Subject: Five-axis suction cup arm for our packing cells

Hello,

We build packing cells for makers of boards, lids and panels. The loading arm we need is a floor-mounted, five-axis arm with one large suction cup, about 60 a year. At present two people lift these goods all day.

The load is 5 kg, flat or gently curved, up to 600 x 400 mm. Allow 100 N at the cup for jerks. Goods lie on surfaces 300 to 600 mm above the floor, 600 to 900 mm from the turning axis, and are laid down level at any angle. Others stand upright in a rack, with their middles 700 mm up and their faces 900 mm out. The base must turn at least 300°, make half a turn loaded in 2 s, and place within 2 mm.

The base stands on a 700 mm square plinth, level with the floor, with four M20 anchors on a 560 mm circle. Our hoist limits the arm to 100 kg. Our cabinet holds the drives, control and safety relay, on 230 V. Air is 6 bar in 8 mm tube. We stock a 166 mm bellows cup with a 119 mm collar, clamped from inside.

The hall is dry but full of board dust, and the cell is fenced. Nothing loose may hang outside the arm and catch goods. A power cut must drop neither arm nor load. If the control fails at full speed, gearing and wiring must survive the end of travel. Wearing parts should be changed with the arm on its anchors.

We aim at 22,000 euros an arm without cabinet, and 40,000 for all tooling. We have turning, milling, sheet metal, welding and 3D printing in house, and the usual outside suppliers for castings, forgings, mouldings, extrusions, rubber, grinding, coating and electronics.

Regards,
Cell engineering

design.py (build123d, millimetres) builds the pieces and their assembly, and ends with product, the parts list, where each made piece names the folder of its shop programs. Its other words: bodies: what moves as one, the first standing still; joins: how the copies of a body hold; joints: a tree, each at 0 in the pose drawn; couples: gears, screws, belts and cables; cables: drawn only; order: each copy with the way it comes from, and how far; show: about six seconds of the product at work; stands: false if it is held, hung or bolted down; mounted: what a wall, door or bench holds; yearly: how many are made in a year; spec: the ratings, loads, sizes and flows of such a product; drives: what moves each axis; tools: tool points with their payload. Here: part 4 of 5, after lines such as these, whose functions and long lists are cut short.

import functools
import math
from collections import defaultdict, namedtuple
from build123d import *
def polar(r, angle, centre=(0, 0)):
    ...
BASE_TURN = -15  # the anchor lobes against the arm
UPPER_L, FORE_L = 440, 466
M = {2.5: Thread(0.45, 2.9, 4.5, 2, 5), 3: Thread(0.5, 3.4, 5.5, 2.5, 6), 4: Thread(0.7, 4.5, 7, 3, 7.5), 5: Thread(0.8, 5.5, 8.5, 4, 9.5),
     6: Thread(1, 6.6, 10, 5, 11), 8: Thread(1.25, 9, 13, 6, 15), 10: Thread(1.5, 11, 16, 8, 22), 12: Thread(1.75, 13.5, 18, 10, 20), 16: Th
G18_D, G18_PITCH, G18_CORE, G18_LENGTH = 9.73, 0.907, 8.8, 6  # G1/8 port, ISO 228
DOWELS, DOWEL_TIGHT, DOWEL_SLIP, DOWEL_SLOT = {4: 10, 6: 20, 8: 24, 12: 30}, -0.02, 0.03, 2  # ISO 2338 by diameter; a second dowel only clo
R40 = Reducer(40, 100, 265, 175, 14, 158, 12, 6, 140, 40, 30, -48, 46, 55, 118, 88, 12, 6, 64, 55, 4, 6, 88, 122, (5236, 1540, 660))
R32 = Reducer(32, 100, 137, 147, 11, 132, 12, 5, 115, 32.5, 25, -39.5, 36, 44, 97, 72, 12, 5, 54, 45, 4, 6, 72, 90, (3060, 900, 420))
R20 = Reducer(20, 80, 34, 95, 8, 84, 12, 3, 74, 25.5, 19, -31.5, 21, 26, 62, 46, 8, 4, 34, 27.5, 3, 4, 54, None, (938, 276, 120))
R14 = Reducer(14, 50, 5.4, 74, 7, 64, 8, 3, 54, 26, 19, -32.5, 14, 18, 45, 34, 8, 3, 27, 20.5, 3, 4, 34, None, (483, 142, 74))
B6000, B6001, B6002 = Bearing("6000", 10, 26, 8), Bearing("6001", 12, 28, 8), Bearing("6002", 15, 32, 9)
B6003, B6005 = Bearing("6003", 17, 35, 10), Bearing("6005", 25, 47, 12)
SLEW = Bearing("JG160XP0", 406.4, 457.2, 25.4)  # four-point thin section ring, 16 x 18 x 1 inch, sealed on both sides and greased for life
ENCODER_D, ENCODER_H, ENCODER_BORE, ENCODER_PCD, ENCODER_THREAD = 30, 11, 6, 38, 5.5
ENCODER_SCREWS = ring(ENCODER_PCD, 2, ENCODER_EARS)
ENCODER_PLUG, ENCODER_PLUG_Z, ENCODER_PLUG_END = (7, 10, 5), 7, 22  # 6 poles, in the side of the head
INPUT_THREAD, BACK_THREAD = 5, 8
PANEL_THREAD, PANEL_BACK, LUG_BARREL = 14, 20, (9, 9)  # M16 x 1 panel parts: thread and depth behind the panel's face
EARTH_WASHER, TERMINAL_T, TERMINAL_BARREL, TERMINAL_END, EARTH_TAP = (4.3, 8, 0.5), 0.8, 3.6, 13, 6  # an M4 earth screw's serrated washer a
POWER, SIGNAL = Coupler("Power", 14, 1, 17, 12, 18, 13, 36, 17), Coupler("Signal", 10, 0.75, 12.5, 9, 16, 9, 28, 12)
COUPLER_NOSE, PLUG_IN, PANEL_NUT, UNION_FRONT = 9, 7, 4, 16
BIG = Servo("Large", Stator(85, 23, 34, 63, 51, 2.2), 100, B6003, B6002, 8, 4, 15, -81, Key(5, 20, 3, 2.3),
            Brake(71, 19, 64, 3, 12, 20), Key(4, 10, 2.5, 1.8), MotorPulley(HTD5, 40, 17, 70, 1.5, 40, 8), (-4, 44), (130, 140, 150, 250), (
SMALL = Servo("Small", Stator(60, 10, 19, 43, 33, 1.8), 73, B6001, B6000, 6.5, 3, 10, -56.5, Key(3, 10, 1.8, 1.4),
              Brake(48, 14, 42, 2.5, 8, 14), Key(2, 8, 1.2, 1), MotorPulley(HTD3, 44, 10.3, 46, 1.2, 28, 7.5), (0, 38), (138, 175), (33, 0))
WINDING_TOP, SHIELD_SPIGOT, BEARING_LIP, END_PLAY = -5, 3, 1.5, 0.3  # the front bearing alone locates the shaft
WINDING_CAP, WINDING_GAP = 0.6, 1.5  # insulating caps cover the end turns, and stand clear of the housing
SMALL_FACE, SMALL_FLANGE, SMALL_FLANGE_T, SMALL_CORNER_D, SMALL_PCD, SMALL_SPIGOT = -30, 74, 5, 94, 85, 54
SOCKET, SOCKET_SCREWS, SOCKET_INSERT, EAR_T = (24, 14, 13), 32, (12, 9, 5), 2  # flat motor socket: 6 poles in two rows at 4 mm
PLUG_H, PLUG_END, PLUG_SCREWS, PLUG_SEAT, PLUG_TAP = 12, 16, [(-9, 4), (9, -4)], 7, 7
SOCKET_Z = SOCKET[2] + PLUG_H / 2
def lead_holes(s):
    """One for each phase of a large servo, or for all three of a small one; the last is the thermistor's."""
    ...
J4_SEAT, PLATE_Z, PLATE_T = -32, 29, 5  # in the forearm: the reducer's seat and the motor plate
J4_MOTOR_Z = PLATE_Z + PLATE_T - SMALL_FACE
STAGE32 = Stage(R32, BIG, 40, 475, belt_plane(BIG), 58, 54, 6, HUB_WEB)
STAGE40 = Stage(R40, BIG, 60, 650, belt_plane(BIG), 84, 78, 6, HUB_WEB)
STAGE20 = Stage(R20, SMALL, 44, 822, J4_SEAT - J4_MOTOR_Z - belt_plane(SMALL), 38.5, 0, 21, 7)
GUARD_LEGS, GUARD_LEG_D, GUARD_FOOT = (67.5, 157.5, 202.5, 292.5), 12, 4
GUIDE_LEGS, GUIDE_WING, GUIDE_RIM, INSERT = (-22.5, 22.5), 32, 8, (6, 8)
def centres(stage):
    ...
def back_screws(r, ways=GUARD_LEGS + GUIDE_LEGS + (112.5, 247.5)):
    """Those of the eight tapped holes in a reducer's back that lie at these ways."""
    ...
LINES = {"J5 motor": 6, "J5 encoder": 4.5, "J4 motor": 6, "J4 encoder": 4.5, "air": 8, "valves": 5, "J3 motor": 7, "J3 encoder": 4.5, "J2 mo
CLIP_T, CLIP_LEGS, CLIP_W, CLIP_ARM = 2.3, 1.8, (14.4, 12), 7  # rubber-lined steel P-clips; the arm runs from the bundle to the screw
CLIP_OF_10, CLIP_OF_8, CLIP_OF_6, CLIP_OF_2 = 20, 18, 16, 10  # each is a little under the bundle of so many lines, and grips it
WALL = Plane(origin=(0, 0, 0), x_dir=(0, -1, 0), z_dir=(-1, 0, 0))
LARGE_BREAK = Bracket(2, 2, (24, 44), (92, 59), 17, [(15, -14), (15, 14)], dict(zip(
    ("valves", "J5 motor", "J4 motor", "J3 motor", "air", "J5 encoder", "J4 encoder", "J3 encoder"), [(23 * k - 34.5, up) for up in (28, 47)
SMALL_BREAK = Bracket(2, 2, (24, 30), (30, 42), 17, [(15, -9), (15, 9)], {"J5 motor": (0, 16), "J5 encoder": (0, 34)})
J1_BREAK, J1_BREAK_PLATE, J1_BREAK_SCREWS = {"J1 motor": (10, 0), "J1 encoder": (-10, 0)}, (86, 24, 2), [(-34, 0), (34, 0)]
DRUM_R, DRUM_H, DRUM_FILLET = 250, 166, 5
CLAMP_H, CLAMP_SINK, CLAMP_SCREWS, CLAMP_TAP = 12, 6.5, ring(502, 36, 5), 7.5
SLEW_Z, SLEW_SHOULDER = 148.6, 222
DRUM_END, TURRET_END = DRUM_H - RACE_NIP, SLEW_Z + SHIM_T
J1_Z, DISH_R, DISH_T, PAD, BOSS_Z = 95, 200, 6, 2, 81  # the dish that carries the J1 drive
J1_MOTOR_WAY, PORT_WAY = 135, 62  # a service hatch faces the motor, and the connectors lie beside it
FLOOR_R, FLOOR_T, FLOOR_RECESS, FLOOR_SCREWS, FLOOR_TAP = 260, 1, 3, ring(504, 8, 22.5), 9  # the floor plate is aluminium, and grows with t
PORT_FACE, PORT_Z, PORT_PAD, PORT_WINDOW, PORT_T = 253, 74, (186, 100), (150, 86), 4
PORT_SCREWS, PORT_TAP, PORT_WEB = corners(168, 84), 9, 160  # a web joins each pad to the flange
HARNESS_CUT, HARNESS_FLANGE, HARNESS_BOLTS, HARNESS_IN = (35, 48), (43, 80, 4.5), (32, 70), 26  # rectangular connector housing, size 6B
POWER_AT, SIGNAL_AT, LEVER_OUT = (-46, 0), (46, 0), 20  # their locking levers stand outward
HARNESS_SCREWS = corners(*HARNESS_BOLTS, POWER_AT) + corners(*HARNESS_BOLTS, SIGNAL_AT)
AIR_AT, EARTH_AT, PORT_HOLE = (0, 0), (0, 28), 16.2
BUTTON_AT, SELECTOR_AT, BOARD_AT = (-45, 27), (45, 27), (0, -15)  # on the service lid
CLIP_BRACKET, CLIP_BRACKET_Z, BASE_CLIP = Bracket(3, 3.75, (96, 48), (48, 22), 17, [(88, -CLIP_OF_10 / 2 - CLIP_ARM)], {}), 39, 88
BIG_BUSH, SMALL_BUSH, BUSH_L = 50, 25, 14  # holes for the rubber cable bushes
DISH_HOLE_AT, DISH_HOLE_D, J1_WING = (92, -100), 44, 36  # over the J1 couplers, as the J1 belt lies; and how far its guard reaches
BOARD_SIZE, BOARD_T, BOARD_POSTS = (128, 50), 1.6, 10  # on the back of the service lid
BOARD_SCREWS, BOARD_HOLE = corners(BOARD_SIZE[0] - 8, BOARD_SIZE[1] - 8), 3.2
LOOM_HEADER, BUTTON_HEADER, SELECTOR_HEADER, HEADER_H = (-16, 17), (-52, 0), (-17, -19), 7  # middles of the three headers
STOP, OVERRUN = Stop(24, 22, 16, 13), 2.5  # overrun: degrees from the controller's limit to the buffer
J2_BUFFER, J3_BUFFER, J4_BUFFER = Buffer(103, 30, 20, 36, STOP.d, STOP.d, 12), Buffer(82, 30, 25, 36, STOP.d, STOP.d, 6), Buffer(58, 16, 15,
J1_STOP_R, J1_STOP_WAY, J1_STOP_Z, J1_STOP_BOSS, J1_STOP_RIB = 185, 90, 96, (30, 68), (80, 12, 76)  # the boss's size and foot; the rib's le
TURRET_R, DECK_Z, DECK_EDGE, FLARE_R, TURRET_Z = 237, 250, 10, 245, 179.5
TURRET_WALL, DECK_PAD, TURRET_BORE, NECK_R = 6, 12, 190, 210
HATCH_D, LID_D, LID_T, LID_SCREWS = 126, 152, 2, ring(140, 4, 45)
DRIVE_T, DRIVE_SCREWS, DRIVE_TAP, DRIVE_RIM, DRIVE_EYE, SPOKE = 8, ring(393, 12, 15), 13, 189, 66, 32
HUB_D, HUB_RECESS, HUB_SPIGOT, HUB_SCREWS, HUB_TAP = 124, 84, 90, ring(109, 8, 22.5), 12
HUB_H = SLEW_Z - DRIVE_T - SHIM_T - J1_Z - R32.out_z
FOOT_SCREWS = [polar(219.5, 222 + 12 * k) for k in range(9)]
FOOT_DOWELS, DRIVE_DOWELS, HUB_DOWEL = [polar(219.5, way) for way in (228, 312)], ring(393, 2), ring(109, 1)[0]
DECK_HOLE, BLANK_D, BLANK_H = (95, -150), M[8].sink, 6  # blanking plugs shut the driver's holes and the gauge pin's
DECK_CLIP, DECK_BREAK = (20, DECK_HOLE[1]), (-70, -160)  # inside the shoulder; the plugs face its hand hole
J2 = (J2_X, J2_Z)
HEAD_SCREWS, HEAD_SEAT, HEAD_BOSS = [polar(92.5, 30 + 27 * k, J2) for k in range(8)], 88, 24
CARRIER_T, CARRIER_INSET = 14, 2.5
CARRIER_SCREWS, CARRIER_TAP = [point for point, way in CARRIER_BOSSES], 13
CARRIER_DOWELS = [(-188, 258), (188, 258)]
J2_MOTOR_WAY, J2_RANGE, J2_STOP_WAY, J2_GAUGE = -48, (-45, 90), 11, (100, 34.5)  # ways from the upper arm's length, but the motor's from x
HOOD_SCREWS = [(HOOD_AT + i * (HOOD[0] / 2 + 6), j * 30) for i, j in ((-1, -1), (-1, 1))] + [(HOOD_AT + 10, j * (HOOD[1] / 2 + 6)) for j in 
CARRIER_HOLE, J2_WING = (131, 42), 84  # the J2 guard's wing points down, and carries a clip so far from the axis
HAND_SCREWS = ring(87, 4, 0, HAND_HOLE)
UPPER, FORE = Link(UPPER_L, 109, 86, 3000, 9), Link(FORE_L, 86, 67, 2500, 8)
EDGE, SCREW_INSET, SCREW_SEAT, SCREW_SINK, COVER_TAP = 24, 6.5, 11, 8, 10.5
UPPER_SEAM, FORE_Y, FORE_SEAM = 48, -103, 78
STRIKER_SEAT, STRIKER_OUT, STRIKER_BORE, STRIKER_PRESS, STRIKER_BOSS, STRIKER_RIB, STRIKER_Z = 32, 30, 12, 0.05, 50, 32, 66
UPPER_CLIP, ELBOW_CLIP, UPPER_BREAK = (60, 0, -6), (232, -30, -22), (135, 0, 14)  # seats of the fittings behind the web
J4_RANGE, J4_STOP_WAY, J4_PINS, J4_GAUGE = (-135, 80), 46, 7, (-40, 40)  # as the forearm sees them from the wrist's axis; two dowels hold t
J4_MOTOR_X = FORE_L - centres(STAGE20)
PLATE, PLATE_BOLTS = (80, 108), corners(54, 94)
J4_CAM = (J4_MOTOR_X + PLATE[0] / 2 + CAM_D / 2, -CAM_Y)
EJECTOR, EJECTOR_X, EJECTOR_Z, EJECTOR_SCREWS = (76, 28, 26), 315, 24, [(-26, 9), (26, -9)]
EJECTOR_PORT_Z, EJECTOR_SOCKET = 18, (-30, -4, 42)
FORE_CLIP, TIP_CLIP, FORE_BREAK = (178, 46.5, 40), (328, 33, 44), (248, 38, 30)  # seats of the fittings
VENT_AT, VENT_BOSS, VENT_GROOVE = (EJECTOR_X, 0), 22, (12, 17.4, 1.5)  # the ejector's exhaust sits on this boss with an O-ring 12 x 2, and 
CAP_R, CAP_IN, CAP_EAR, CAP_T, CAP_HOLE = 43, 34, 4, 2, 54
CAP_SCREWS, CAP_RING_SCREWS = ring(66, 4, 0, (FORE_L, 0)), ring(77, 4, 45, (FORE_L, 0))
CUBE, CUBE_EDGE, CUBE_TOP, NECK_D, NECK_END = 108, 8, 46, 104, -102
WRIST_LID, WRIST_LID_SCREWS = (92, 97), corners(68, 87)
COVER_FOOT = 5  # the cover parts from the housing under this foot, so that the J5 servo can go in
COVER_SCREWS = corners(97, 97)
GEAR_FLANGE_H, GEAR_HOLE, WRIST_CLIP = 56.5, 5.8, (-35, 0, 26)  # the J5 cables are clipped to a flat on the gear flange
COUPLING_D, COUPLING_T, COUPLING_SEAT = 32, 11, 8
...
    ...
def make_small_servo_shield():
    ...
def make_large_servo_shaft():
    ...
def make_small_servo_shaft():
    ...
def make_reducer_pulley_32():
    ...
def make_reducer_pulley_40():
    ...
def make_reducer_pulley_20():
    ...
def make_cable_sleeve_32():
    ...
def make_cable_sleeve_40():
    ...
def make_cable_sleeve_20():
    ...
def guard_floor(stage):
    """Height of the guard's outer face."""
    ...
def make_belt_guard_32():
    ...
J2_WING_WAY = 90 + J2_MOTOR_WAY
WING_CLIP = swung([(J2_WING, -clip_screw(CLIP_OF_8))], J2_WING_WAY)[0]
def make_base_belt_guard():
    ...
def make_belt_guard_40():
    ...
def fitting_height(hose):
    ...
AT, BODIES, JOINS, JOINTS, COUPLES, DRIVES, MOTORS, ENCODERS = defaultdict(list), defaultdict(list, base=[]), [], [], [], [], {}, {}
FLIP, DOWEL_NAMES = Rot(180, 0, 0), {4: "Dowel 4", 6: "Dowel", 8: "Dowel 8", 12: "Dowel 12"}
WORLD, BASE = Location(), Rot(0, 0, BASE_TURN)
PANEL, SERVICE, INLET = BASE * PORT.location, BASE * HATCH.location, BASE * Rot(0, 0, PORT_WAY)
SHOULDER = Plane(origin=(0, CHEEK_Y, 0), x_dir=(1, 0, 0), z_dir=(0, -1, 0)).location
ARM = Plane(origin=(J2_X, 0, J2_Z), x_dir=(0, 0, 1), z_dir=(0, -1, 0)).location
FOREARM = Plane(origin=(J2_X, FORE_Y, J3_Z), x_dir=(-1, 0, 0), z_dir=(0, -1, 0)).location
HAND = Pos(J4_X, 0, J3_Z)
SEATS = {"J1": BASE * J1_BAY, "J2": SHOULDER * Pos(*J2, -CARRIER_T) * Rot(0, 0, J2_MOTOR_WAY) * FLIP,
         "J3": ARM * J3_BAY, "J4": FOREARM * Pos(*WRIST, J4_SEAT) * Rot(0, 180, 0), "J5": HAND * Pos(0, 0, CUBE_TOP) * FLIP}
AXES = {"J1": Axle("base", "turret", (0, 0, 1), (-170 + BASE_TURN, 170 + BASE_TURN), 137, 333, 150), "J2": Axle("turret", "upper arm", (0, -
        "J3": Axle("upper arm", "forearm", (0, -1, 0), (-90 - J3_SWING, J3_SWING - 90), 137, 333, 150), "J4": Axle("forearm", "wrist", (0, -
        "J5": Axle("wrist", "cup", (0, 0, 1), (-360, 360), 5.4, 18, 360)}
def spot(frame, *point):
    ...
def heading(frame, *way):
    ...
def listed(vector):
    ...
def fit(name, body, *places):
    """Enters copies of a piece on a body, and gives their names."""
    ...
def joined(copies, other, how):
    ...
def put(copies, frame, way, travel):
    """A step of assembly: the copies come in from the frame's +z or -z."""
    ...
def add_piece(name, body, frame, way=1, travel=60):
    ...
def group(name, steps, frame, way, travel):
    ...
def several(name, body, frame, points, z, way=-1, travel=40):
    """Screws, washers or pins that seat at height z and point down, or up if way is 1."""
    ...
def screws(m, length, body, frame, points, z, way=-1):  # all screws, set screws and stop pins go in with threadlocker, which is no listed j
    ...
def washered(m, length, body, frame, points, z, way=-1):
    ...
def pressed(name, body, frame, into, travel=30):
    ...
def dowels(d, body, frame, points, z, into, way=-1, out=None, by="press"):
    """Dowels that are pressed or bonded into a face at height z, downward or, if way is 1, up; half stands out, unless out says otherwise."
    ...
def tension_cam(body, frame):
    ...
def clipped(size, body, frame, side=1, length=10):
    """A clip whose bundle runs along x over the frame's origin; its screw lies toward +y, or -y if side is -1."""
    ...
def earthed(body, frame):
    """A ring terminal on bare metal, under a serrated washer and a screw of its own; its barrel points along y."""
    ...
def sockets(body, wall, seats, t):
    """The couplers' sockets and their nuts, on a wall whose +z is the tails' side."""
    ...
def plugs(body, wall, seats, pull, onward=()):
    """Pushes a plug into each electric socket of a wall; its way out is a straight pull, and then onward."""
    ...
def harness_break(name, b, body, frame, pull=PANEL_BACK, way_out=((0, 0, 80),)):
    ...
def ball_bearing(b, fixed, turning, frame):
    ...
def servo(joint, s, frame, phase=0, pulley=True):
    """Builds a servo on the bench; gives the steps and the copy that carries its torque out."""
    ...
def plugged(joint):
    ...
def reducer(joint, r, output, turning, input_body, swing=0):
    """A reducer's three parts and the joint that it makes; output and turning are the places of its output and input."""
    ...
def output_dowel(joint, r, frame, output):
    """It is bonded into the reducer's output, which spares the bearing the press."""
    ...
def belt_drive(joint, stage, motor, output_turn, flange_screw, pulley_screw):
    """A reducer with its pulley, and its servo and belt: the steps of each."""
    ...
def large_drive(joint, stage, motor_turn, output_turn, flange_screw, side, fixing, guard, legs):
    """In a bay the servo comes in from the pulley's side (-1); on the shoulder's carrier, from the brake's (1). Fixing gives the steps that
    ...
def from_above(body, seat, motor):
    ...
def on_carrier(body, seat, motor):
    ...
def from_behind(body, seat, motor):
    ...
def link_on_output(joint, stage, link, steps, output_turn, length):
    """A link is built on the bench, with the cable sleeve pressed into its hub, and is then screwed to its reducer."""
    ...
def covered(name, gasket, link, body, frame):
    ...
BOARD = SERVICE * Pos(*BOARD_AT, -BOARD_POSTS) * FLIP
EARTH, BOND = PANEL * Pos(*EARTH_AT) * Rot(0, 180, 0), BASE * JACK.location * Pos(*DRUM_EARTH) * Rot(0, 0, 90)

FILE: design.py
EJECTOR_AT = FOREARM * Pos(EJECTOR_X, 0, EJECTOR_Z)
BRACKET_AT = INLET * Pos(PORT_FACE, 0, CLIP_BRACKET_Z) * Rot(0, 0, 180)
# Where the couplers' brackets and the clips stand; x runs toward the wrist.
J1_WALL = SEATS["J1"] * Pos(*DISH_HOLE_AT, BOSS_Z - J1_Z)
BREAKS = {"turret": (LARGE_BREAK, Pos(*DECK_BREAK, DECK_Z) * Rot(0, 0, 180)), "upper arm": (LARGE_BREAK, ARM * Pos(*UPPER_BREAK) * FLIP), "forearm": (SMALL_BREAK, FOREARM * Pos(*FORE_BREAK))}
Clip = namedtuple("Clip", "size body frame")
CLIPS = {"base": Clip(CLIP_OF_10, "base", BRACKET_AT * Pos(BASE_CLIP, 0, CLIP_BRACKET.t)), "deck": Clip(CLIP_OF_10, "turret", Pos(*DECK_CLIP, DECK_Z) * Rot(0, 0, 180)),
         "shoulder": Clip(CLIP_OF_8, "turret", SEATS["J2"] * Rot(0, 0, J2_WING_WAY) * Pos(J2_WING, 0, guard_floor(STAGE40) - GUIDE_RIM) * Rot(0, 180, 0)),
         "upper arm": Clip(CLIP_OF_8, "upper arm", ARM * Pos(*UPPER_CLIP) * FLIP), "elbow": Clip(CLIP_OF_6, "upper arm", ARM * Pos(*ELBOW_CLIP) * FLIP),
         "forearm": Clip(CLIP_OF_6, "forearm", FOREARM * Pos(*FORE_CLIP)), "tip": Clip(CLIP_OF_2, "forearm", FOREARM * Pos(*TIP_CLIP)),
         "wrist": Clip(CLIP_OF_2, "wrist", HAND * Pos(0, 0, CUBE_TOP) * GEAR_FLAT.location)}


def base_steps():
    panel = [add_piece("Connector plate", "base", PANEL, 1, 0), add_piece("Harness socket", "base", PANEL * Pos(*POWER_AT, PORT_T) * Rot(0, 0, 180)),
             add_piece("Signal socket", "base", PANEL * Pos(*SIGNAL_AT, PORT_T)), screws(4, 8, "base", PANEL, HARNESS_SCREWS, PORT_T + HARNESS_FLANGE[2]),
             add_piece("Air inlet", "base", PANEL * Pos(*AIR_AT, PORT_T)), several("Panel nut", "base", PANEL, [AIR_AT], 0, 1), screws(5, 12, "base", PANEL, [EARTH_AT], PORT_T),
             add_piece("Earth lug", "base", EARTH), add_piece("Nut M5", "base", EARTH * Pos(0, 0, 1)), put(fit("Clip bracket", "base", BRACKET_AT), PANEL, -1, 40),
             screws(4, 8, "base", PANEL, CLIP_BRACKET_BOLTS, -CLIP_BRACKET.t, 1), *clipped(*CLIPS["base"], -1, 12), several("Nut M5", "base", BRACKET_AT, CLIP_BRACKET.screws, 0, 1)]
    lid = [add_piece("Service lid", "base", SERVICE, 1, 0), add_piece("Brake release button", "base", SERVICE * Pos(*BUTTON_AT, LID_T)), add_piece("Brake selector", "base", SERVICE * Pos(*SELECTOR_AT, LID_T)),
           several("Panel nut", "base", SERVICE, [BUTTON_AT, SELECTOR_AT], 0, 1), several("Standoff", "base", SERVICE, BOARD_BOLTS, 0, 1), several("Button screw M3x6", "base", SERVICE, BOARD_BOLTS, LID_T),
           add_piece("Junction board", "base", BOARD), several("Button screw M3x6", "base", BOARD, BOARD_SCREWS, BOARD_T)]
    hub, t = SEATS["J1"] * Pos(0, 0, R32.out_z) * Rot(0, 0, J1_OUTPUT), J1_BREAK_PLATE[2]
    return [add_piece("Base drum", "base", BASE, 1, 0), *large_drive("J1", STAGE32, 180, J1_OUTPUT, 20, -1, from_above, "Base belt guard", GUIDE_LEGS),
            pressed("Crash pin", "base", BASE * Pos(*J1_STOP, J1_STOP_Z), "Base drum-1"),
            *link_on_output("J1", STAGE32, "Drive hub-1", [add_piece("Drive hub", "turret", hub, 1, 0), dowels(6, "turret", hub, [HUB_DOWEL], HUB_H, "Drive hub-1", out=DRIVE_T)], J1_OUTPUT, 16),
            add_piece("Hub shim", "turret", hub * Pos(0, 0, HUB_H), 1, 20),
            *group("base break", [add_piece("Coupler plate", "base", J1_WALL, 1, 0), *sockets("base", J1_WALL, J1_BREAK, t)], J1_WALL, -1, 90), screws(5, 12, "base", J1_WALL, J1_BREAK_SCREWS, -t, 1),
            *plugs("base", J1_WALL, J1_BREAK, 70), *earthed("base", BOND), *group("connector plate", panel, PANEL, 1, 120), screws(4, 12, "base", PANEL, PORT_SCREWS, PORT_T),
            *group("service lid", lid, SERVICE, 1, 70), screws(4, 10, "base", SERVICE, PORT_SCREWS, LID_T)]


def turret_steps():
    clamp, slew, plate = BASE * Pos(0, 0, DRUM_H), Pos(0, 0, SLEW_Z), Pos(0, 0, SLEW_Z - DRIVE_T)
    seal = [add_piece("Bearing clamp ring", "base", clamp, 1, 0), put(joined(fit("Turret seal", "base", Pos(0, 0, DRUM_H + CLAMP_H) * FLIP), "Bearing clamp ring-1", "press"), WORLD, 1, 20)]
    slewing_ring = fit("Slewing ring outer race", "base", slew) + fit("Slewing ring balls", "base", slew)
    slewing_ring += joined(fit("Slewing ring seals", "base", slew), slewing_ring[0], "press") + joined(fit("Slewing ring inner race", "turret", slew), "Turret-1", "press")
    blanks = [several("Blanking plug", "turret", WORLD, FOOT_SCREWS, TURRET_Z, 1, 20), several("Blanking plug", "turret", WORLD, DECK_BLANKS, DECK_Z)]
    joined(blanks[0]["put"] + blanks[1]["put"], "Turret-1", "press")
    drive_plate = [add_piece("Drive plate", "turret", plate, 1, 0), add_piece("Stop block", "turret", plate * Pos(*DRIVE_STOP), -1), screws(8, 16, "turret", plate, BLOCK_BOLTS, DRIVE_T)]
    turret = [add_piece("Turret", "turret", WORLD, 1, 0), pressed(f"Cable bush {BIG_BUSH}", "turret", Pos(*DECK_HOLE, DECK_Z), "Turret-1"),
              dowels(6, "turret", WORLD, FOOT_DOWELS, DECK_Z, "Turret-1"), dowels(6, "turret", WORLD, DRIVE_DOWELS, TURRET_END, "Turret-1", 1, DRIVE_T),
              *clipped(*CLIPS["deck"]), put(fit("Shoulder housing", "turret", SHOULDER), WORLD, 1, 40), screws(8, 25, "turret", WORLD, FOOT_SCREWS, FOOT_SEAT, 1), *blanks,
              *harness_break("Large break bracket", LARGE_BREAK, "turret", BREAKS["turret"][1], PLUG_IN + 3, ((0, 0, 2), (0, -130, 0))),
              *group("clamp ring", seal, WORLD, -1, 50), put(slewing_ring, WORLD, -1, 50), add_piece("Race shim", "turret", slew, -1, 20), *group("drive plate", drive_plate, WORLD, -1, 60),
              screws(5, 16, "turret", plate, DRIVE_SCREWS, 0, 1)]
    near = [point for point in CLAMP_SCREWS if spot(clamp, *point).Y < -1]  # these come in under the shoulder's head
    far, near = (screws(4, 12, "base", clamp, points, CLAMP_H - CLAMP_SINK) for points in ([point for point in CLAMP_SCREWS if point not in near], near))
    return [*group("turret", turret, WORLD, 1, 80), far, {"put": near["put"], "path": [[0, 0, 30], [0, -DRUM_R, 0]]}, screws(6, 18, "turret", WORLD, HUB_SCREWS, SLEW_Z)]


def shoulder_steps():
    seat, deck = SEATS["J2"], Pos(0, 0, DECK_Z)
    carrier = [add_piece("Shoulder carrier", "turret", SHOULDER, 1, 0), dowels(6, "turret", SHOULDER, CARRIER_DOWELS, 0, "Shoulder carrier-1"),
               pressed(f"Cable bush {SMALL_BUSH}", "turret", SHOULDER * Pos(*J2_CABLE_HOLE), "Shoulder carrier-1"), *large_drive("J2", STAGE40, 180, J2_OUTPUT, 25, 1, on_carrier, "Belt guard 40", GUIDE_LEGS),
               pressed("Threaded insert", "turret", seat * Pos(*WING_CLIP, guard_floor(STAGE40) - GUIDE_RIM) * FLIP, "Belt guard 40-1", 15), *clipped(*CLIPS["shoulder"], -1),
               several("Stop pin", "turret", SHOULDER, J2_STOPS, -CARRIER_T, 1)]
    for way, turn, pin in zip(J2_STOP_WAYS, (WORLD, FLIP), carrier[-1]["put"]):
        buffer = fit("Shoulder buffer", "turret", SHOULDER * Pos(*J2, -CARRIER_T - STOP.height / 2) * Rot(0, 0, way) * turn)
        carrier.append(put(joined(buffer, pin, "press"), SHOULDER, -1, 30))
    return [*group("carrier", carrier, SHOULDER, -1, 120), screws(6, 25, "turret", SHOULDER, CARRIER_SCREWS, -CARRIER_T, 1), screws(10, 100, "turret", SHOULDER, HEAD_SCREWS, HEAD_SEAT),
            add_piece("Turret lid", "turret", deck, 1, 30), screws(4, 10, "turret", deck, LID_SCREWS, LID_T), add_piece("Shoulder motor cover", "turret", seat), screws(4, 12, "turret", seat, HOOD_SCREWS, 4),
            add_piece("Shoulder lid", "turret", SHOULDER * Pos(0, 0, -CARRIER_T - LID_T), -1, 20), screws(3, 8, "turret", SHOULDER, HAND_SCREWS, -CARRIER_T - LID_T, 1)]


def upper_arm_steps():
    face = UPPER_SEAM + EDGE
    arm = [add_piece("Upper arm body", "upper arm", ARM, 1, 0), pressed("Striker", "upper arm", ARM * Pos(*STRIKER, STRIKER_Z), "Upper arm body-1", 40),
           *large_drive("J3", STAGE32, 0, 0, 20, -1, from_behind, "Belt guard 32", GUARD_LEGS), dowels(12, "upper arm", ARM, COVER_DOWELS, UPPER_RIM, "Upper arm body-1"),
           *covered("Upper arm front cover", "Upper arm gasket", UPPER, "upper arm", ARM * Pos(0, 0, UPPER_SEAM)),
           dowels(6, "upper arm", ARM, [ELBOW_KEEPER], face, "Upper arm front cover-1"), several("Stop pin", "upper arm", ARM, [ELBOW_STOP], face)]
    arm.append(pressed("Elbow buffer", "upper arm", ARM * Pos(*ELBOW, face) * Rot(0, 0, 180), arm[-1]["put"][0]))
    return [*link_on_output("J2", STAGE40, "Upper arm body-1", arm, J2_OUTPUT, 18), *clipped(*CLIPS["upper arm"], -1),
            *harness_break("Large break bracket", LARGE_BREAK, "upper arm", BREAKS["upper arm"][1]), *clipped(*CLIPS["elbow"])]


def forearm_steps():
    plate, cam = FOREARM * Pos(J4_MOTOR_X, 0, PLATE_Z), FOREARM * Pos(*J4_CAM, PLATE_Z)
    motor = FOREARM * Pos(J4_MOTOR_X, 0, J4_MOTOR_Z)
    gear, steps, belt = belt_drive("J4", STAGE20, motor, 0, 16, 25)
    # The belt is hung on the motor's pulley on the bench, and goes in with the servo.
    steps += [add_piece("Motor plate", "forearm", plate, -1), screws(4, 10, "forearm", plate, SMALL_BOLTS, PLATE_T + SMALL_FLANGE_T), belt]
    fittings = [add_piece(f"Push-in fitting {hose}", "forearm", EJECTOR_AT * Location((way * EJECTOR[0] / 2, 0, EJECTOR_PORT_Z), (0, way * 90, 0)), 1, 20) for hose, way in ((8, -1), (6, 1))]
    arm = [add_piece("Forearm body", "forearm", FOREARM, 1, 0), several("Stop pin", "forearm", FOREARM, [FORE_STOP], 0, 1), several("Breather", "forearm", FOREARM, [VENT_AT], 0, 1), *gear,
           *group("J4 servo", steps, FOREARM, 1, 90), *washered(5, 16, "forearm", plate, PLATE_BOLTS, PLATE_T), *tension_cam("forearm", cam),
           add_piece("Exhaust O-ring", "forearm", EJECTOR_AT * Pos(0, 0, VENT_GROOVE[2] / 2), 1, 20),
           *group("ejector", [add_piece("Ejector", "forearm", EJECTOR_AT, 1, 0), *fittings], FOREARM, 1, 70),
           screws(4, 35, "forearm", EJECTOR_AT, EJECTOR_SCREWS, EJECTOR[2]), *clipped(*CLIPS["forearm"], -1),
           *harness_break("Small break bracket", SMALL_BREAK, "forearm", BREAKS["forearm"][1]), *clipped(*CLIPS["tip"])]
    return [*link_on_output("J3", STAGE32, "Forearm body-1", arm, 0, 16), *plugged("J4")]

def wrist_steps():
    seat, top = SEATS["J5"], CUBE_TOP + GEAR_FLANGE_H
    coupling = HAND * Pos(0, 0, CUBE_TOP - R14.in_z) * Rot(0, 0, 180)
    parts = reducer("J5", R14, seat, seat, "J5 rotor", 22.5)
    gear = [put(parts, seat, 1, 0), output_dowel("J5", R14, seat, parts[1]), add_piece("Vacuum spindle", "cup", HAND, -1), screws(3, 10, "cup", HAND, output_bolts(R14), J5_FACE - SPINDLE_FLANGE_T, 1),
            add_piece("Coupling", "J5 rotor", coupling), screws(3, 12, "J5 rotor", coupling, input_bolts(R14), COUPLING_SEAT), add_piece("Gear flange", "wrist", HAND * Pos(0, 0, CUBE_TOP)),
            screws(3, 12, "wrist", seat, GEAR_BOLTS, R14.flange), *clipped(*CLIPS["wrist"])]
    steps, shaft = servo("J5", SMALL, HAND * Pos(0, 0, top - SMALL_FACE) * Rot(0, 0, 180), pulley=False)
    lower, upper = (joined(fit("Vacuum seal", "wrist", place), "Vacuum sleeve-1", "press") for place in (HAND * Pos(0, 0, UNION_SEALS[0] + UNION_SEAL[2]) * FLIP, HAND * Pos(0, 0, UNION_SEALS[1])))
    outer, inner = ball_bearing(B6005, "wrist", "cup", HAND * Pos(0, 0, UNION_BEARING_Z))
    union = [add_piece("Vacuum sleeve", "wrist", HAND, 1, 0), put(lower, HAND, -1, 40), put(upper, HAND, 1, 20), put(outer + joined(inner, "Vacuum spindle-1", "press"), HAND, -1, 30),
             add_piece("Circlip", "wrist", HAND * Pos(0, 0, UNION_BEARING_Z - CIRCLIP[1]), -1, 15), add_piece("Push-in fitting 6", "wrist", HAND * Pos(*UNION_PORT, UNION_TOP), 1, 20),
             add_piece("Set screw M6x6", "wrist", HAND * UNION_SIDE.location * Pos(0, 0, -0.2), 1, 20)]
    front = HAND * WRIST_FRONT.location
    housing = [add_piece("Wrist housing", "wrist", HAND, 1, 0), dowels(J4_BUFFER.pin, "wrist", front, WRIST_PINS, 0, "Wrist housing-1", 1)]
    housing.append(pressed("Wrist buffer", "wrist", front * Rot(0, 0, 180 - J4_STOP_WAY) * FLIP, housing[-1]["put"][0], 20))
    return [*link_on_output("J4", STAGE20, "Wrist housing-1", housing, 0, 12), *group("J5 gear", gear, HAND, 1, 200),
            *group("J5 servo", steps, HAND, 1, 60), screws(4, 70, "wrist", HAND, SMALL_BOLTS, top + SMALL_FLANGE_T), *plugged("J5"),
            *group("vacuum union", union, HAND, -1, 100), screws(4, 12, "wrist", HAND, UNION_SCREWS, UNION_END + UNION_SINK, 1)]


def cup_steps():
    return [add_piece("O-ring", "cup", HAND * Pos(0, 0, SPINDLE_RING_Z), -1, 20), add_piece("Cup holder", "cup", HAND, -1), screws(4, 12, "cup", HAND, SPINDLE_SCREWS, SPINDLE_END - HOLDER_WEB, 1),
            add_piece("Filter disc", "cup", HAND * Pos(0, 0, HOLDER_FOOT), -1), add_piece("Suction cup", "cup", HAND, -1), add_piece("Cup plate", "cup", HAND * Pos(0, 0, HOLDER_FOOT - CUP_PLATE_T), -1),
            screws(4, 10, "cup", HAND, CUP_SCREWS, HOLDER_FOOT - CUP_PLATE_T, 1)]


def closing_steps():
    """The covers go on once the harness is in; the upper arm's front cover, which both hubs pass through, is on already."""
    back, cap, floor = HAND * WRIST_BACK.location, FOREARM * Pos(0, 0, FORE_SEAM + EDGE), BASE * Pos(0, 0, FLOOR_RECESS - FLOOR_T)
    return [add_piece("Wrist motor cover", "wrist", HAND, 1, 150), screws(4, 12, "wrist", HAND, COVER_SCREWS, CUBE_TOP + COVER_FOOT), add_piece("Wrist lid", "wrist", back),
            screws(3, 8, "wrist", back, WRIST_LID_SCREWS, LID_T), *covered("Forearm cover", "Forearm gasket", FORE, "forearm", FOREARM * Pos(0, 0, FORE_SEAM)),
            add_piece("Wrist cap ring", "forearm", cap), add_piece("Wrist cap", "forearm", cap), several("Button screw M2.5x8", "forearm", cap, CAP_RING_SCREWS + CAP_SCREWS, CAP_T),
            *covered("Upper arm rear cover", "Upper arm gasket", UPPER, "upper arm", ARM * FLIP * Pos(0, 0, UPPER_SEAM)),
            add_piece("Floor plate", "base", floor, -1), several("Button screw M3x6", "base", floor, FLOOR_SCREWS, 0, 1)]


J1_OUTPUT, J2_OUTPUT = -BASE_TURN - J1_MOTOR_WAY, J2_MOTOR_WAY  # the outputs' bolts line up with their links
# Cables have no step of their own: each loom is built and tested on the bench, and is drawn through its hub, plug by plug, as its link goes on
ORDER = base_steps() + turret_steps() + shoulder_steps() + upper_arm_steps() + forearm_steps() + wrist_steps() + cup_steps() + closing_steps()


# ================================================================ harness
def run_of(body, frame, *points):
    """The corners of a run."""
    return [(body, spot(frame, *point)) for point in points]


def legs(run):
    return [(b[1] - a[1]).normalized() for a, b in zip(run, run[1:])]


def bundle(trunk, lays, side):
    """Each line's corners within a bundle that is laid without twist; lays: one for each corner, or for all; side: the way across at its start."""
    ways, lanes = legs(trunk), defaultdict(list)
    for (body, point), lay, a, b in zip(trunk, lays * len(trunk), ways[:1] + ways, ways + ways[-1:]):
        for line, (across, up) in zip(LINES, lay):
            shift = side * across + a.cross(side) * up
            lanes[line].append((body, point + shift - a * (shift.dot(b) / (1 + a.dot(b)))))
        side -= (a + b) * (side.dot(b) / (1 + a.dot(b)))
    return lanes


def cable(d, finish, run, radius=None):
    """A cable along its corners, each rounded to the radius."""
    ways = legs(run)
    stations = [(*run[0], ways[0])]
    for (body, point), a, b in zip(run[1:], ways, ways[1:]):
        reach = max(2, (radius or 3.1 * d) * math.tan(math.radians(a.get_angle(b)) / 2))
        stations += [(body, point - a * reach, a), (body, point + b * reach, b)]
    stations.append((*run[-1], ways[-1]))
    return {"d": d, "finish": finish, "through": [[body, listed(point), listed(way)] for body, point, way in stations]}


def to_plug(joint, straight):
    s, frame = MOTORS[joint]
    return run_of(AXES[joint].on, frame, *[(s.socket[0] + PLUG_END + x, s.socket[1], s.shield + SOCKET_Z) for x in (straight, 0)])


def to_encoder(joint, straight):
    s, frame = MOTORS[joint]
    return run_of(AXES[joint].on, frame, *[(ENCODER_PLUG_END + x, 0, s.shield + s.brake.length + ENCODER_PLUG_Z) for x in (straight, 0)])


def at_wall(body, wall, at, line, way, straight):
    """A line's straight end at its coupler, from the coupler outward: on the tail's side (way 1) or the plug's (-1)."""
    c = coupler(line)
    end = (c.tail if way > 0 else COUPLER_NOSE + c.plug) if c else UNION_FRONT if way > 0 else PANEL_BACK
    return run_of(body, wall, (*at, way * end), (*at, way * (end + straight)))


def at_break(body, line, way, straight):
    b, frame = BREAKS[body]
    return at_wall(body, frame * WALL.location, b.seats[line], line, way, straight)


def through(name, before, after):
    """Two corners on a clip's axis, so far before and after it."""
    size, body, frame = CLIPS[name]
    return run_of(body, frame, *[(x, 0, size / 2 + CLIP_T) for x in (-before, after)])


def servo_leads(joint):
    """From the windings and the brake to the back of the socket, from the thermistor to the encoder, and from the socket's earth contact to the shield."""
    (s, frame), body = MOTORS[joint], AXES[joint].on
    back, front, y, z, top = s.socket[0] - SOCKET[0] / 2, s.socket[0] + SOCKET[0] / 2, s.socket[1], s.shield + 9, s.shield + s.brake.length
    *phases, sensor = lead_holes(s)
    runs = [(2 if len(phases) > 1 else 3, [(*hole, WINDING_TOP + WINDING_CAP), (*hole, z), (back - 12, y + 2.2 * k, z), (back, y + 2.2 * k, z)]) for k, hole in enumerate(phases)]
    runs += [(2, [(*polar(s.brake.od / 2, s.leads[0] - 2), z + 2), (back - 9, y - 4, z + 2), (back, y - 4, z + 2)]),
             (2, [(*sensor, WINDING_TOP + WINDING_CAP), (*sensor, top + 7), (*polar(ENCODER_D / 2, s.leads[-1]), top + 7)])]
    barrel = s.shield + TERMINAL_BARREL / 2 + 0.2
    earth = run_of(body, frame, (front, y - 4, z), (front + 13, y - 4, z), (s.earth[0], TERMINAL_END + 5, barrel), (s.earth[0], TERMINAL_END, barrel))
    return [cable(d, "black rubber", run_of(body, frame, *points), 3 * d) for d, points in runs] + [cable(2, "yellow plastic", earth)]


# Where each line lies in a bundle, across and up, in the order of LINES. The ten lie flat only under the J1 pulley.
LAY_10 = [(-4.9, -5), (-1.5, 7.6), (0.1, -7), (-5.2, 5.8), (0.5, 1.6), (6, 4.6), (5.2, -4), (2.6, 7.3), (-6.5, 0.7), (7.7, 0.6)]
FLAT_10 = [(-8.8, -4.9), (-1.4, 5.7), (-2.8, -4.9), (-5.9, 5.7), (1.9, 0.3), (9.8, 4.6), (7.7, -4.4), (5.1, 5.7), (-9.9, 1.5), (11.2, 0.1)]
LAY_8 = [(-2, 5.7), (5.9, 3.1), (1.5, 0.9), (2.9, 6.2), (-5, -0.1), (6.4, -1.1), (-0.8, -5.4), (4.4, -5.1)]
LAY_6 = [(-0.8, -5), (3.8, -4.3), (5, 0.5), (-5.1, -2.6), (-2.9, 2.8), (2.6, 4.9)]
LAY_2 = [(-2, 0), (2.8, 0)]
VACUUM_TUBE = 6


def base_loom():
    """From the connector plate through J1 to the shoulder's break; the J1 pair ends under the dish, the J2 pair at its servo."""
    socket, inner, low, high, clip = PORT_FACE - HARNESS_IN, PORT_FACE + PORT_T - PANEL_BACK, 11.1, 200, through("deck", 0, 14)
    trunk = (through("base", 22, 22) + run_of("base", INLET, (84, 0, low), (0, 0, low))
             + run_of("turret", WORLD, (0, 0, high), (*DECK_CLIP, high), *[(DECK_HOLE[0] + 4, DECK_HOLE[1], z) for z in (high, clip[0][1].Z)]) + clip[1:])
    runs = bundle(trunk, [LAY_10] * 2 + [FLAT_10] * 2 + [LAY_10] * 5, heading(INLET, 0, 1, 0))
    for line, (across, up) in zip(LINES, LAY_10 + [(0, 13), (0, 13)]):
        x, y, spread = (inner, AIR_AT[0], 0) if line == "air" else (socket, (POWER_AT if coupler(line) is POWER else SIGNAL_AT)[0], 1.6)
        runs[line] = run_of("base", INLET, *[(x - out, y + spread * across, PORT_Z - spread * up) for out in (0, 14)]) + runs[line]
    for line in LARGE_BREAK.seats:
        runs[line] += at_break("turret", line, 1, 12)[::-1]
    for line, side, floor in (("J1 motor", -25, 14), ("J1 encoder", 50, 22)):
        runs[line] += run_of("base", INLET, (186, side, floor)) + at_wall("base", J1_WALL, J1_BREAK[line], line, -1, BOSS_Z - COUPLER_NOSE - coupler(line).plug - floor)[::-1]
    for line, y, depth in (("J2 motor", -3, 24), ("J2 encoder", 4, 17)):
        runs[line] += run_of("turret", SHOULDER, (-36, 282, depth), (-63, 322, depth), (-64, 388, depth)) + run_of("turret", SEATS["J2"], (CARRIER_HOLE[0], y - CARRIER_HOLE[1], -CARRIER_T - depth))
    reach = centres(STAGE40) - CARRIER_HOLE[0]
    runs["J2 motor"] += to_plug("J2", reach - BIG.socket[0] - PLUG_END)
    runs["J2 encoder"] += run_of("turret", SEATS["J2"], (CARRIER_HOLE[0], 4 - CARRIER_HOLE[1], BIG.shield + BIG.brake.length + ENCODER_PLUG_Z)) + to_encoder("J2", 16)
    return runs


def j1_loom():
    """From the couplers under the dish to the J1 servo."""
    runs = {}
    for line, to_servo, end in (("J1 motor", to_plug, BIG.socket[0] + PLUG_END), ("J1 encoder", to_encoder, ENCODER_PLUG_END)):
        last = to_servo("J1", centres(STAGE32) - end - DISH_HOLE_AT[0] - J1_BREAK[line][0])
        runs[line] = at_wall("base", J1_WALL, J1_BREAK[line], line, 1, last[0][1].Z - BOSS_Z - coupler(line).tail) + last
    return runs


def shoulder_loom():
    """From the shoulder's break through J2 to the upper arm's."""
    first, last = through("shoulder", 24, J2_WING), through("upper arm", UPPER_CLIP[0], 14)
    runs = bundle(first + last, [LAY_8], heading(CLIPS["shoulder"].frame, 0, 1, 0))
    return {line: at_break("turret", line, -1, 3.1 * LINES[line] + 1) + runs[line] + at_break("upper arm", line, 1, 12)[::-1] for line in runs}


def arm_loom():
    """From the upper arm's break to the J3 servo, and through J3 to the J4 servo, the ejector and the forearm's break."""
    deep, clip = -60, through("forearm", 80, 22)
    trunk = through("elbow", 17, 19) + run_of("upper arm", ARM, (284, -58, deep), (*ELBOW, deep)) + run_of("forearm", FOREARM, (0, 0, FORE_CLIP[2] + CLIP_OF_6 / 2 + CLIP_T)) + clip
    runs = bundle(trunk, [LAY_6], heading(CLIPS["elbow"].frame, 0, 1, 0))
    runs["J3 motor"], runs["J3 encoder"] = [], []
    for line, out in zip(LINES, (12, 10, 12, 10, 20, 10, 22, 44)):
        runs[line] = at_break("upper arm", line, -1, out) + runs[line]
    for line, last in (("J3 motor", to_plug("J3", 40)), ("J3 encoder", to_encoder("J3", 16))):
        body, turn = runs[line][-1]
        runs[line] += [(body, Vector(turn.X, last[0][1].Y, turn.Z))] + last
    for line, last in (("J4 motor", to_plug("J4", 12)), ("J4 encoder", to_encoder("J4", 12))):  # these two turn back over the clip
        body, end = last[0]
        runs[line] += [(body, Vector(runs[line][-1][1].X, FORE_Y - FORE_SEAM - 15, end.Z))] + last
    for line in SMALL_BREAK.seats:
        runs[line] += at_break("forearm", line, 1, 10)[::-1]
    port, air_in = EJECTOR_Z + EJECTOR_PORT_Z, EJECTOR_X - EJECTOR[0] / 2 - fitting_height(LINES["air"])
    runs["air"] += run_of("forearm", FOREARM, (air_in - 16, 0, port), (air_in + 10, 0, port))
    runs["valves"] += run_of("forearm", EJECTOR_AT, (EJECTOR_SOCKET[0] - 22, *EJECTOR_SOCKET[1:]), EJECTOR_SOCKET)
    return runs


def wrist_loom():
    """From the forearm's break through J4 to the J5 servo."""
    level, runs = TIP_CLIP[2] + CLIP_OF_2 / 2 + CLIP_T, {}
    first, last = [bundle(through(name, *span), [LAY_2], heading(CLIPS[name].frame, 0, 1, 0)) for name, span in (("tip", (12, 24)), ("wrist", (CUBE_TOP + WRIST_CLIP[2], 22)))]
    ends = to_plug("J5", 21.5), to_encoder("J5", CLIP_OF_2 / 2 + CLIP_T - WRIST_CLIP[0] - ENCODER_PLUG_END)
    for line, (x, z), end in zip(SMALL_BREAK.seats, ((-2.4, 2.9), (-2.6, -2.9)), ends):
        runs[line] = at_break("forearm", line, -1, 8) + first[line] + run_of("forearm", FOREARM, (FORE_L - x, -z, level)) + run_of("wrist", HAND, (x, -25, z)) + last[line] + end
    return runs


def base_wires():
    """Those behind the connector plate and the service lid; the lid's loom has the slack to lay it down."""
    socket, inner = PORT_FACE - HARNESS_IN, LID_T - PANEL_BACK
    headers = [run_of("base", BOARD, (*at, BOARD_T + HEADER_H + out), (*at, BOARD_T + HEADER_H)) for at, out in ((LOOM_HEADER, 24), (BUTTON_HEADER, 14), (SELECTOR_HEADER, 16))]
    loom = run_of("base", INLET, (socket, 57, 60), (socket - 18, 57, 60), (150, 120, 48)) + headers[0]
    button, selector = (run_of("base", SERVICE, (*at, inner), (*at, inner - out)) + header for at, out, header in ((BUTTON_AT, 14, headers[1]), (SELECTOR_AT, 16, headers[2])))
    brakes = run_of("base", INLET, *[(x, y, PORT_Z + 19) for x, y in ((socket, POWER_AT[0] + 12), (socket - 16, POWER_AT[0] + 12), (socket - 16, SIGNAL_AT[0] - 12), (socket, SIGNAL_AT[0] - 12))])
    earth = run_of("base", PANEL, *[(x, y, -z) for x, y, z in ((0, EARTH_AT[1] + LUG_BARREL[0], LUG_BARREL[1]), (0, EARTH_AT[1] + LUG_BARREL[0], HARNESS_IN + 10), (-44, 21, HARNESS_IN + 10), (-44, 21, HARNESS_IN))])
    barrel = TERMINAL_BARREL / 2 + 0.2
    bond = (run_of("base", INLET, (socket, -59, 54), (socket - 14, -59, 54), (208, -44, 22), (196, 100, 22)) + run_of("base", BOND, (0, TERMINAL_END + 20, barrel), (0, TERMINAL_END, barrel)))
    return [cable(d, "grey plastic", run) for d, run in ((6, loom), (4, button), (5, selector), (5, brakes))] + [cable(3, "yellow plastic", run) for run in (earth, bond)]


def harness():
    finishes = {"motor": "orange rubber", "encoder": "green rubber", "valves": "black rubber", "air": "blue plastic"}
    port, hose = EJECTOR_Z + EJECTOR_PORT_Z, 4.2
    vacuum = (run_of("forearm", FOREARM, (EJECTOR_X + EJECTOR[0] / 2 + 8, 0, port), (FORE_L - hose, 0, port))
              + run_of("wrist", HAND, (hose, UNION_PORT[1], 0), (*UNION_PORT, -32), (*UNION_PORT, UNION_TOP + 8)))
    return [*[cable(LINES[line], finishes[line.split()[-1]], run) for loom in (base_loom, j1_loom, shoulder_loom, arm_loom, wrist_loom) for line, run in loom().items()],
            cable(VACUUM_TUBE, "blue plastic", vacuum), *base_wires(), *[lead for joint in AXES for lead in servo_leads(joint)]]


# ================================================================ list of pieces
def thread(d, pitch, start, end, male=False):
    return {"male": male, "d": d, "pitch": pitch, "from": listed(start), "to": listed(end)}


def threads(points, m, z0, z1):
    return [thread(m, M[m].pitch, (*point, z0), (*point, z1)) for point in points]


def unit(name, material, finish, grams, *tapped_holes, **words):
    return {"bought": name, "material": material, "finish": finish, "grams": grams, **({"threads": list(tapped_holes)} if tapped_holes else {}), **words}


PAINT, ANODISED = "#b4b7c2 paint", "aluminium"
# The castings are heat-treated to T6 before they are milled, which is no listed step
MADE = {("aluminium A356", PAINT): ["Base drum", "Turret", "Shoulder housing", "Upper arm body", "Upper arm front cover", "Upper arm rear cover", "Forearm body", "Forearm cover"],
        ("aluminium 6061-T6", PAINT): ["Bearing clamp ring", "Shoulder carrier", "Wrist housing"],
        ("aluminium 6061-T6", ANODISED): ["Drive plate", "Drive hub", "Motor plate", "Gear flange", "Vacuum sleeve", "Cup holder", "Cup plate", "Large servo housing", "Small servo housing",
                                          "Large servo shield", "Small servo shield", "Reducer pulley 20", "Reducer pulley 32", "Reducer pulley 40",
                                          "Cable sleeve 20", "Cable sleeve 32", "Cable sleeve 40"],
        ("aluminium 5052-H32", PAINT): ["Service lid", "Turret lid", "Shoulder lid", "Wrist lid", "Wrist cap", "Wrist cap ring"],
        ("aluminium 5052-H32", ANODISED): ["Connector plate"],
        ("aluminium 5052-H32", "bare aluminium"): ["Large break bracket", "Small break bracket", "Clip bracket", "Coupler plate", "Race shim", "Hub shim", "Floor plate"],
        ("mild steel S235", "zinc steel"): ["Corner nut"],
        ("structural steel S355", "blackened steel"): ["Crash pin"],
        ("steel C45", "ground steel"): ["Large servo shaft", "Small servo shaft"],
        ("steel C45", "blackened steel"): ["Coupling", "Tension cam", "Stop block", "Striker"],
        ("stainless steel 303", "stainless steel"): ["Vacuum spindle"],
        ("PA12", PAINT): ["Shoulder motor cover", "Wrist motor cover"],
        ("PA12", "white plastic"): ["Base belt guard", "Belt guard 32", "Belt guard 40"],
        ("rubber NBR", "black rubber"): ["Upper arm gasket", "Forearm gasket", "Shoulder buffer", "Elbow buffer", "Wrist buffer"],
        ("FR4", "green plastic"): ["Junction board"]}
PIECES = {name: {"folder": name.lower().replace(" ", "_"), "material": material, "finish": finish} for (material, finish), names in MADE.items() for name in names}
for kind, standard in (("Screw", "ISO4762"), ("Button screw", "ISO7380"), ("Set screw", "ISO4026"), ("Washer", "ISO7089"), ("Nut", "ISO4032")):
    PIECES.update({name: {"bought": standard + name[len(kind):]} for name in AT if name.startswith(kind + " M")})
for b in (B6000, B6001, B6002, B6003, B6005):
    PIECES.update({f"Bearing {b.code} {side} ring": {"bought": f"BEARING {b.code}"} for side in ("outer", "inner")})
for r in (R40, R32, R20, R14):
    sold = f"hollow strain wave reducer, size {r.size}, ratio {r.ratio}, rated {r.rated} N m, with crossed roller bearing and raised output pilot"
    PIECES.update({f"Reducer {r.size} housing": unit(sold, "alloy steel", "grey steel", r.grams[0], *threads(back_screws(r), 4, -r.depth, BACK_THREAD - r.depth)),
                   f"Reducer {r.size} output": unit(sold, "bearing steel", "bright steel", r.grams[1], *threads(output_bolts(r), r.out_m, r.out_z, r.out_z - 1.5 * r.out_m)),
                   f"Reducer {r.size} input": unit(sold, "alloy steel", "bright steel", r.grams[2], *threads(input_bolts(r), r.in_m, r.in_z, r.in_z + INPUT_THREAD))})
for s, torque, holds, grams in ((BIG, 2.4, 3.2, (291, 170, 191, 360, 40, 176)), (SMALL, 0.5, 0.6, (68, 70, 54, 125, 15, 52))):
    motor = f"frameless torque motor {s.stator.od} x {s.stator.stack}, bore {s.stator.bore}, {torque} N m, 3000 rpm, 230 V winding with thermistor and insulating end caps"
    brake, p = f"slim spring-applied brake {holds} N m, 24 V, bore {s.brake.bore}, {s.brake.od} x {s.brake.length}, with registers H7", s.pulley
    PIECES.update({f"{s.name} stator stack": unit(motor, "laminated silicon steel", "steel", grams[0]), f"{s.name} stator windings": unit(motor, "copper, potted", "copper", grams[1]),
                   f"{s.name} winding caps": unit(motor, "PBT-GF30", "black plastic", round(s.stator.od ** 2 / 1000)),
                   f"{s.name} magnet rotor": unit(motor, "steel ring with neodymium magnets", "nickel", grams[2]),
                   f"{s.name} brake body": unit(brake, "steel", "zinc steel", grams[3], *threads(ENCODER_SCREWS, 2.5, s.brake.length, s.brake.length - ENCODER_THREAD)),
                   f"{s.name} brake disc": unit(brake, "steel hub with friction lining", "blackened steel", grams[4]),
                   f"{s.name} motor pulley": unit(f"timing pulley HTD {p.belt.pitch}M, {p.teeth} teeth, {p.belt.width} mm belt, bore {s.shaft_d}, keyway", "aluminium", "aluminium", grams[5],
                                                  thread(5, 0.8, (0, p.hub_d / 2, p.hub / 2), (0, s.shaft_d / 2, p.hub / 2)))})
    PIECES.update({f"Key {k.width}x{k.length}": unit(f"parallel key DIN6885 A {k.width} x {k.width} x {k.length}, steel C45", "steel C45", "bright steel", round(0.0074 * k.width ** 2 * k.length, 2)) for k in (s.key, s.brake_key)})
for stage in (STAGE32, STAGE40, STAGE20):
    b = stage.servo.pulley.belt
    PIECES[f"Belt {stage.length}"] = unit(f"timing belt round-tooth {b.pitch} mm, {b.width} wide, endless, {stage.length} long, {stage.length // b.pitch} teeth", "rubber", "black rubber",
                                          round(0.0007 * b.pitch * b.width * stage.length))
SLEWING, ENCODER = f"thin section bearing {SLEW.bore} x {SLEW.od} x {SLEW.width}, four-point contact, sealed and greased, {SLEW.code}", "absolute multi-turn kit encoder 30 mm, 17 bit, 5 V, bore 6, pilot 16, with thermistor input"
PIECES.update({
    "Slewing ring outer race": unit(SLEWING, "bearing steel", "ground steel", 2250), "Slewing ring inner race": unit(SLEWING, "bearing steel", "ground steel", 2050),
    "Slewing ring balls": unit(SLEWING, "steel balls in a brass cage", "brass", 750), "Slewing ring seals": unit(SLEWING, "rubber", "black rubber", 60),
    "Turret seal": unit(f"machined-to-size rotary shaft seal {2 * NECK_R} x {2 * SLEW_SHOULDER} x 4, nbr", "rubber", "black rubber", 60),
    "Vacuum seal": unit("rotary shaft seal 25 x 40 x 7, type A, nbr", "rubber", "black rubber", 11.8),
    "Encoder head": unit(ENCODER, "plastic", "black plastic", 14), "Encoder disc": unit(ENCODER, "aluminium", "aluminium", 3),
    "Servo socket": unit("flat motor socket, 6 poles, keyed, 400 V 9 A", "PBT-GF30", "black plastic", 10, *threads(PLUG_SCREWS, 2.5, SOCKET[2], SOCKET[2] - PLUG_TAP)),
    "Servo plug": unit("flat right-angle motor plug, 6 poles, keyed, 400 V 9 A, for cable of 6 to 7 mm", "PBT-GF30", "black plastic", 9),
    "Encoder plug": unit("crimp plug, 6 poles at 1.5 mm, keyed, friction lock, 50 V 1 A", "PA6", "white plastic", 0.4),
    "Harness socket": unit("heavy-duty modular bulkhead socket with locking lever, size 6B, coded, one double module of 20 crimp contacts, 500 V 16 A, and earth", "aluminium", "grey paint", 190),
    "Signal socket": unit("heavy-duty modular bulkhead socket with locking lever, size 6B, coded, two modules of 25 crimp contacts, 50 V 4 A, and earth", "aluminium", "grey paint", 180),
    **{name: unit("push-in bulkhead union M16 x 1, 8 mm tube, 10 bar", "brass", "nickel", 36, thread(16, 1, (0, 0, 0), (0, 0, -PANEL_THREAD), True)) for name in ("Air inlet", "Air coupler")},
    "Brake release button": unit("panel push button 16 mm with guard collar, momentary, 24 V 3 A", "stainless steel", "stainless steel", 26, thread(16, 1, (0, 0, 0), (0, 0, -PANEL_THREAD), True)),
    "Brake selector": unit("key-operated rotary panel switch 16 mm, one pole, off and 5 positions, key free at off, 24 V 1 A", "zinc", "nickel", 28, thread(16, 1, (0, 0, 0), (0, 0, -PANEL_THREAD), True)),
    "Blanking plug": unit(f"push-in rubber blanking plug for a {BLANK_D} mm hole, flush", "rubber", "grey rubber", 0.9),
    "Panel nut": unit("panel lock nut M16 x 1", "brass", "nickel", 4, thread(16, 1, (0, 0, 0), (0, 0, PANEL_NUT))),
    "Earth lug": unit("angled ring terminal M5, 2.5 mm2", "copper", "tin", 1.5), "Earth terminal": unit("ring terminal M4, 1 to 2.5 mm2", "copper", "tin", 0.8),
    "Serrated washer": unit("serrated lock washer M4, DIN 6798 A, 4.3 x 8 x 0.5", "spring steel", "zinc steel", 0.1), "Threaded insert": {"bought": f"INSERT M5x{INSERT[1]}"},
    "Standoff": unit("brass hexagon spacer M3, 10 long, tapped through", "brass", "brass", 1.7, *threads([(0, 0)], 3, 0, BOARD_POSTS)),

    "Stop pin": unit(f"stop pin {STOP.d} x {STOP.height}, steel 10.9, M{STOP.m} stud", "steel", "blackened steel", 95, thread(STOP.m, M[STOP.m].pitch, (0, 0, 0), (0, 0, -STOP.stud), True)),
    "Ejector": unit("compact vacuum ejector 1.5 mm nozzle, 6 bar, with supply and release valves 24 V 1 W, check valve, vacuum switch and ported exhaust", "aluminium", "aluminium", 210,
                    *[thread(G18_D, G18_PITCH, (way * EJECTOR[0] / 2, 0, EJECTOR_PORT_Z), (way * (EJECTOR[0] / 2 - G18_LENGTH - 2), 0, EJECTOR_PORT_Z)) for way in (1, -1)]),
    "Breather": unit("exhaust silencer G1/8, sintered bronze", "bronze", "brass", 9, thread(G18_D, G18_PITCH, (0, 0, 0), (0, 0, -G18_LENGTH), True)),
    "Circlip": unit("bore circlip DIN 472 47 x 1.75, groove 49.5 x 1.85", "spring steel", "blackened spring steel", 6.5, flexible=True),
    "Filter disc": unit("suction cup filter disc 50 mm, polyester felt", "felt", "white felt", 1),
    "Lead bush": unit("silicone lead bush for a 4.5 mm hole, bore 3", "silicone", "black rubber", 0.2),
    "Suction cup": unit("bellows suction cup 166 mm, 1.5 folds, silicone", "silicone", "#c4c7d0 plastic", 150),
    **{name: {"bought": f"ISO2338 {d}x{DOWELS[d]}"} for d, name in DOWEL_NAMES.items()}, "O-ring": {"bought": "ORING 21x2"}, "Exhaust O-ring": {"bought": "ORING 12x2"},
    **{f"Cable bush {hole}": unit(f"push-in rubber cable bush for a {hole} mm hole, {BUSH_L} long", "rubber", "black rubber", round(hole ** 2 / 170, 1)) for hole in (BIG_BUSH, SMALL_BUSH)},
    **{f"Cable clip {size}": unit(f"long-legged cushioned cable clamp for {size} mm, steel with EPDM lining, 12 wide, M5", "zinc steel", "black rubber", size / 2) for size in {clip.size for clip in CLIPS.values()}},
    **{f"Push-in fitting {hose}": unit(f"push-in pneumatic fitting G1/8, {hose} mm tube, straight, with captive sealing ring, vacuum to 10 bar", "brass", "nickel", hose + 8, thread(G18_D, G18_PITCH, (0, 0, 0), (0, 0, -G18_LENGTH), True))
       for hose in (6, 8)}})
for c, rating, grams in ((POWER, "6 poles with leading earth, 400 V 9 A", (7, 11, 2.5)), (SIGNAL, "6 poles, 50 V 2 A", (3, 4, 1.2))):
    PIECES.update({f"{c.name} coupler": unit(f"push-pull panel socket M{c.d} x {c.pitch}, keyed, screened, {rating}", "PPSU", "grey plastic", grams[0], thread(c.d, c.pitch, (0, 0, 0), (0, 0, -COUPLER_NOSE), True)),
                   f"{c.name} coupler plug": unit(f"push-pull cable plug {c.plug_d} mm with collet, keyed, screened, {rating}", "PPSU", "grey plastic", grams[1]),
                   f"{c.name} coupler nut": unit(f"panel lock nut M{c.d} x {c.pitch}", "brass", "nickel", grams[2], thread(c.d, c.pitch, (0, 0, 0), (0, 0, PANEL_NUT)))})


def copies(name, piece):
    return [place * piece for place in AT[name]]


if __name__ == "__main__":
    assembly = Compound(children=[
        *copies("Connector plate", make_connector_plate()),  # Connector plate
        *copies("Service lid", make_service_lid()),  # Service lid
        *copies("Junction board", make_junction_board()),  # Junction board
        *copies("Base drum", make_base_drum()),  # Base drum
        *copies("Reducer pulley 32", make_reducer_pulley_32()),  # Reducer pulley 32
        *copies("Large servo housing", make_large_servo_housing()),  # Large servo housing
        *copies("Large servo shield", make_large_servo_shield()),  # Large servo shield
        *copies("Large servo shaft", make_large_servo_shaft()),  # Large servo shaft
        *copies("Tension cam", make_tension_cam()),  # Tension cam
        *copies("Drive hub", make_drive_hub()),  # Drive hub
        *copies("Cable sleeve 32", make_cable_sleeve_32()),  # Cable sleeve 32
        *copies("Bearing clamp ring", make_bearing_clamp_ring()),  # Bearing clamp ring
        *copies("Turret", make_turret()),  # Turret
        *copies("Shoulder housing", make_shoulder_housing()),  # Shoulder housing
        *copies("Drive plate", make_drive_plate()),  # Drive plate
        *copies("Shoulder carrier", make_shoulder_carrier()),  # Shoulder carrier
        *copies("Reducer pulley 40", make_reducer_pulley_40()),  # Reducer pulley 40
        *copies("Turret lid", make_turret_lid()),  # Turret lid
        *copies("Shoulder motor cover", make_shoulder_motor_cover()),  # Shoulder motor cover
        *copies("Shoulder lid", make_shoulder_lid()),  # Shoulder lid
        *copies("Upper arm body", make_upper_arm_body()),  # Upper arm body
        *copies("Upper arm gasket", make_upper_arm_gasket()),  # Upper arm gasket
        *copies("Upper arm front cover", make_upper_arm_front_cover()),  # Upper arm front cover
        *copies("Cable sleeve 40", make_cable_sleeve_40()),  # Cable sleeve 40
        *copies("Reducer pulley 20", make_reducer_pulley_20()),  # Reducer pulley 20
        *copies("Small servo housing", make_small_servo_housing()),  # Small servo housing
        *copies("Small servo shield", make_small_servo_shield()),  # Small servo shield
        *copies("Small servo shaft", make_small_servo_shaft()),  # Small servo shaft
        *copies("Motor plate", make_motor_plate()),  # Motor plate
        *copies("Forearm body", make_forearm_body()),  # Forearm body
        *copies("Vacuum spindle", make_vacuum_spindle()),  # Vacuum spindle
        *copies("Coupling", make_coupling()),  # Coupling
        *copies("Gear flange", make_gear_flange()),  # Gear flange
        *copies("Vacuum sleeve", make_vacuum_sleeve()),  # Vacuum sleeve
        *copies("Wrist housing", make_wrist_housing()),  # Wrist housing
        *copies("Cable sleeve 20", make_cable_sleeve_20()),  # Cable sleeve 20
        *copies("Cup holder", make_cup_holder()),  # Cup holder
        *copies("Cup plate", make_cup_plate()),  # Cup plate
        *copies("Wrist motor cover", make_wrist_motor_cover()),  # Wrist motor cover
        *copies("Wrist lid", make_wrist_lid()),  # Wrist lid
        *copies("Forearm gasket", make_forearm_gasket()),  # Forearm gasket
        *copies("Forearm cover", make_forearm_cover()),  # Forearm cover
        *copies("Wrist cap ring", make_wrist_cap_ring()),  # Wrist cap ring
        *copies("Wrist cap", make_wrist_cap()),  # Wrist cap
        *copies("Upper arm rear cover", make_upper_arm_rear_cover()),  # Upper arm rear cover
        *copies("Floor plate", make_floor_plate()),  # Floor plate
        *copies("Belt guard 32", make_belt_guard_32()),  # Belt guard 32
        *copies("Belt guard 40", make_belt_guard_40()),  # Belt guard 40
        *copies("Crash pin", make_crash_pin()),  # Crash pin
        *copies("Stop block", make_stop_block()),  # Stop block
        *copies("Base belt guard", make_base_belt_guard()),  # Base belt guard
        *copies("Corner nut", make_corner_nut()),  # Corner nut
        *copies("Clip bracket", make_clip_bracket()),  # Clip bracket
        *copies("Coupler plate", make_coupler_plate()),  # Coupler plate
        *copies("Large break bracket", make_large_break_bracket()),  # Large break bracket
        *copies("Small break bracket", make_small_break_bracket()),  # Small break bracket
        *copies("Race shim", make_race_shim()),  # Race shim
        *copies("Hub shim", make_hub_shim()),  # Hub shim
        *copies("Striker", make_striker()),  # Striker
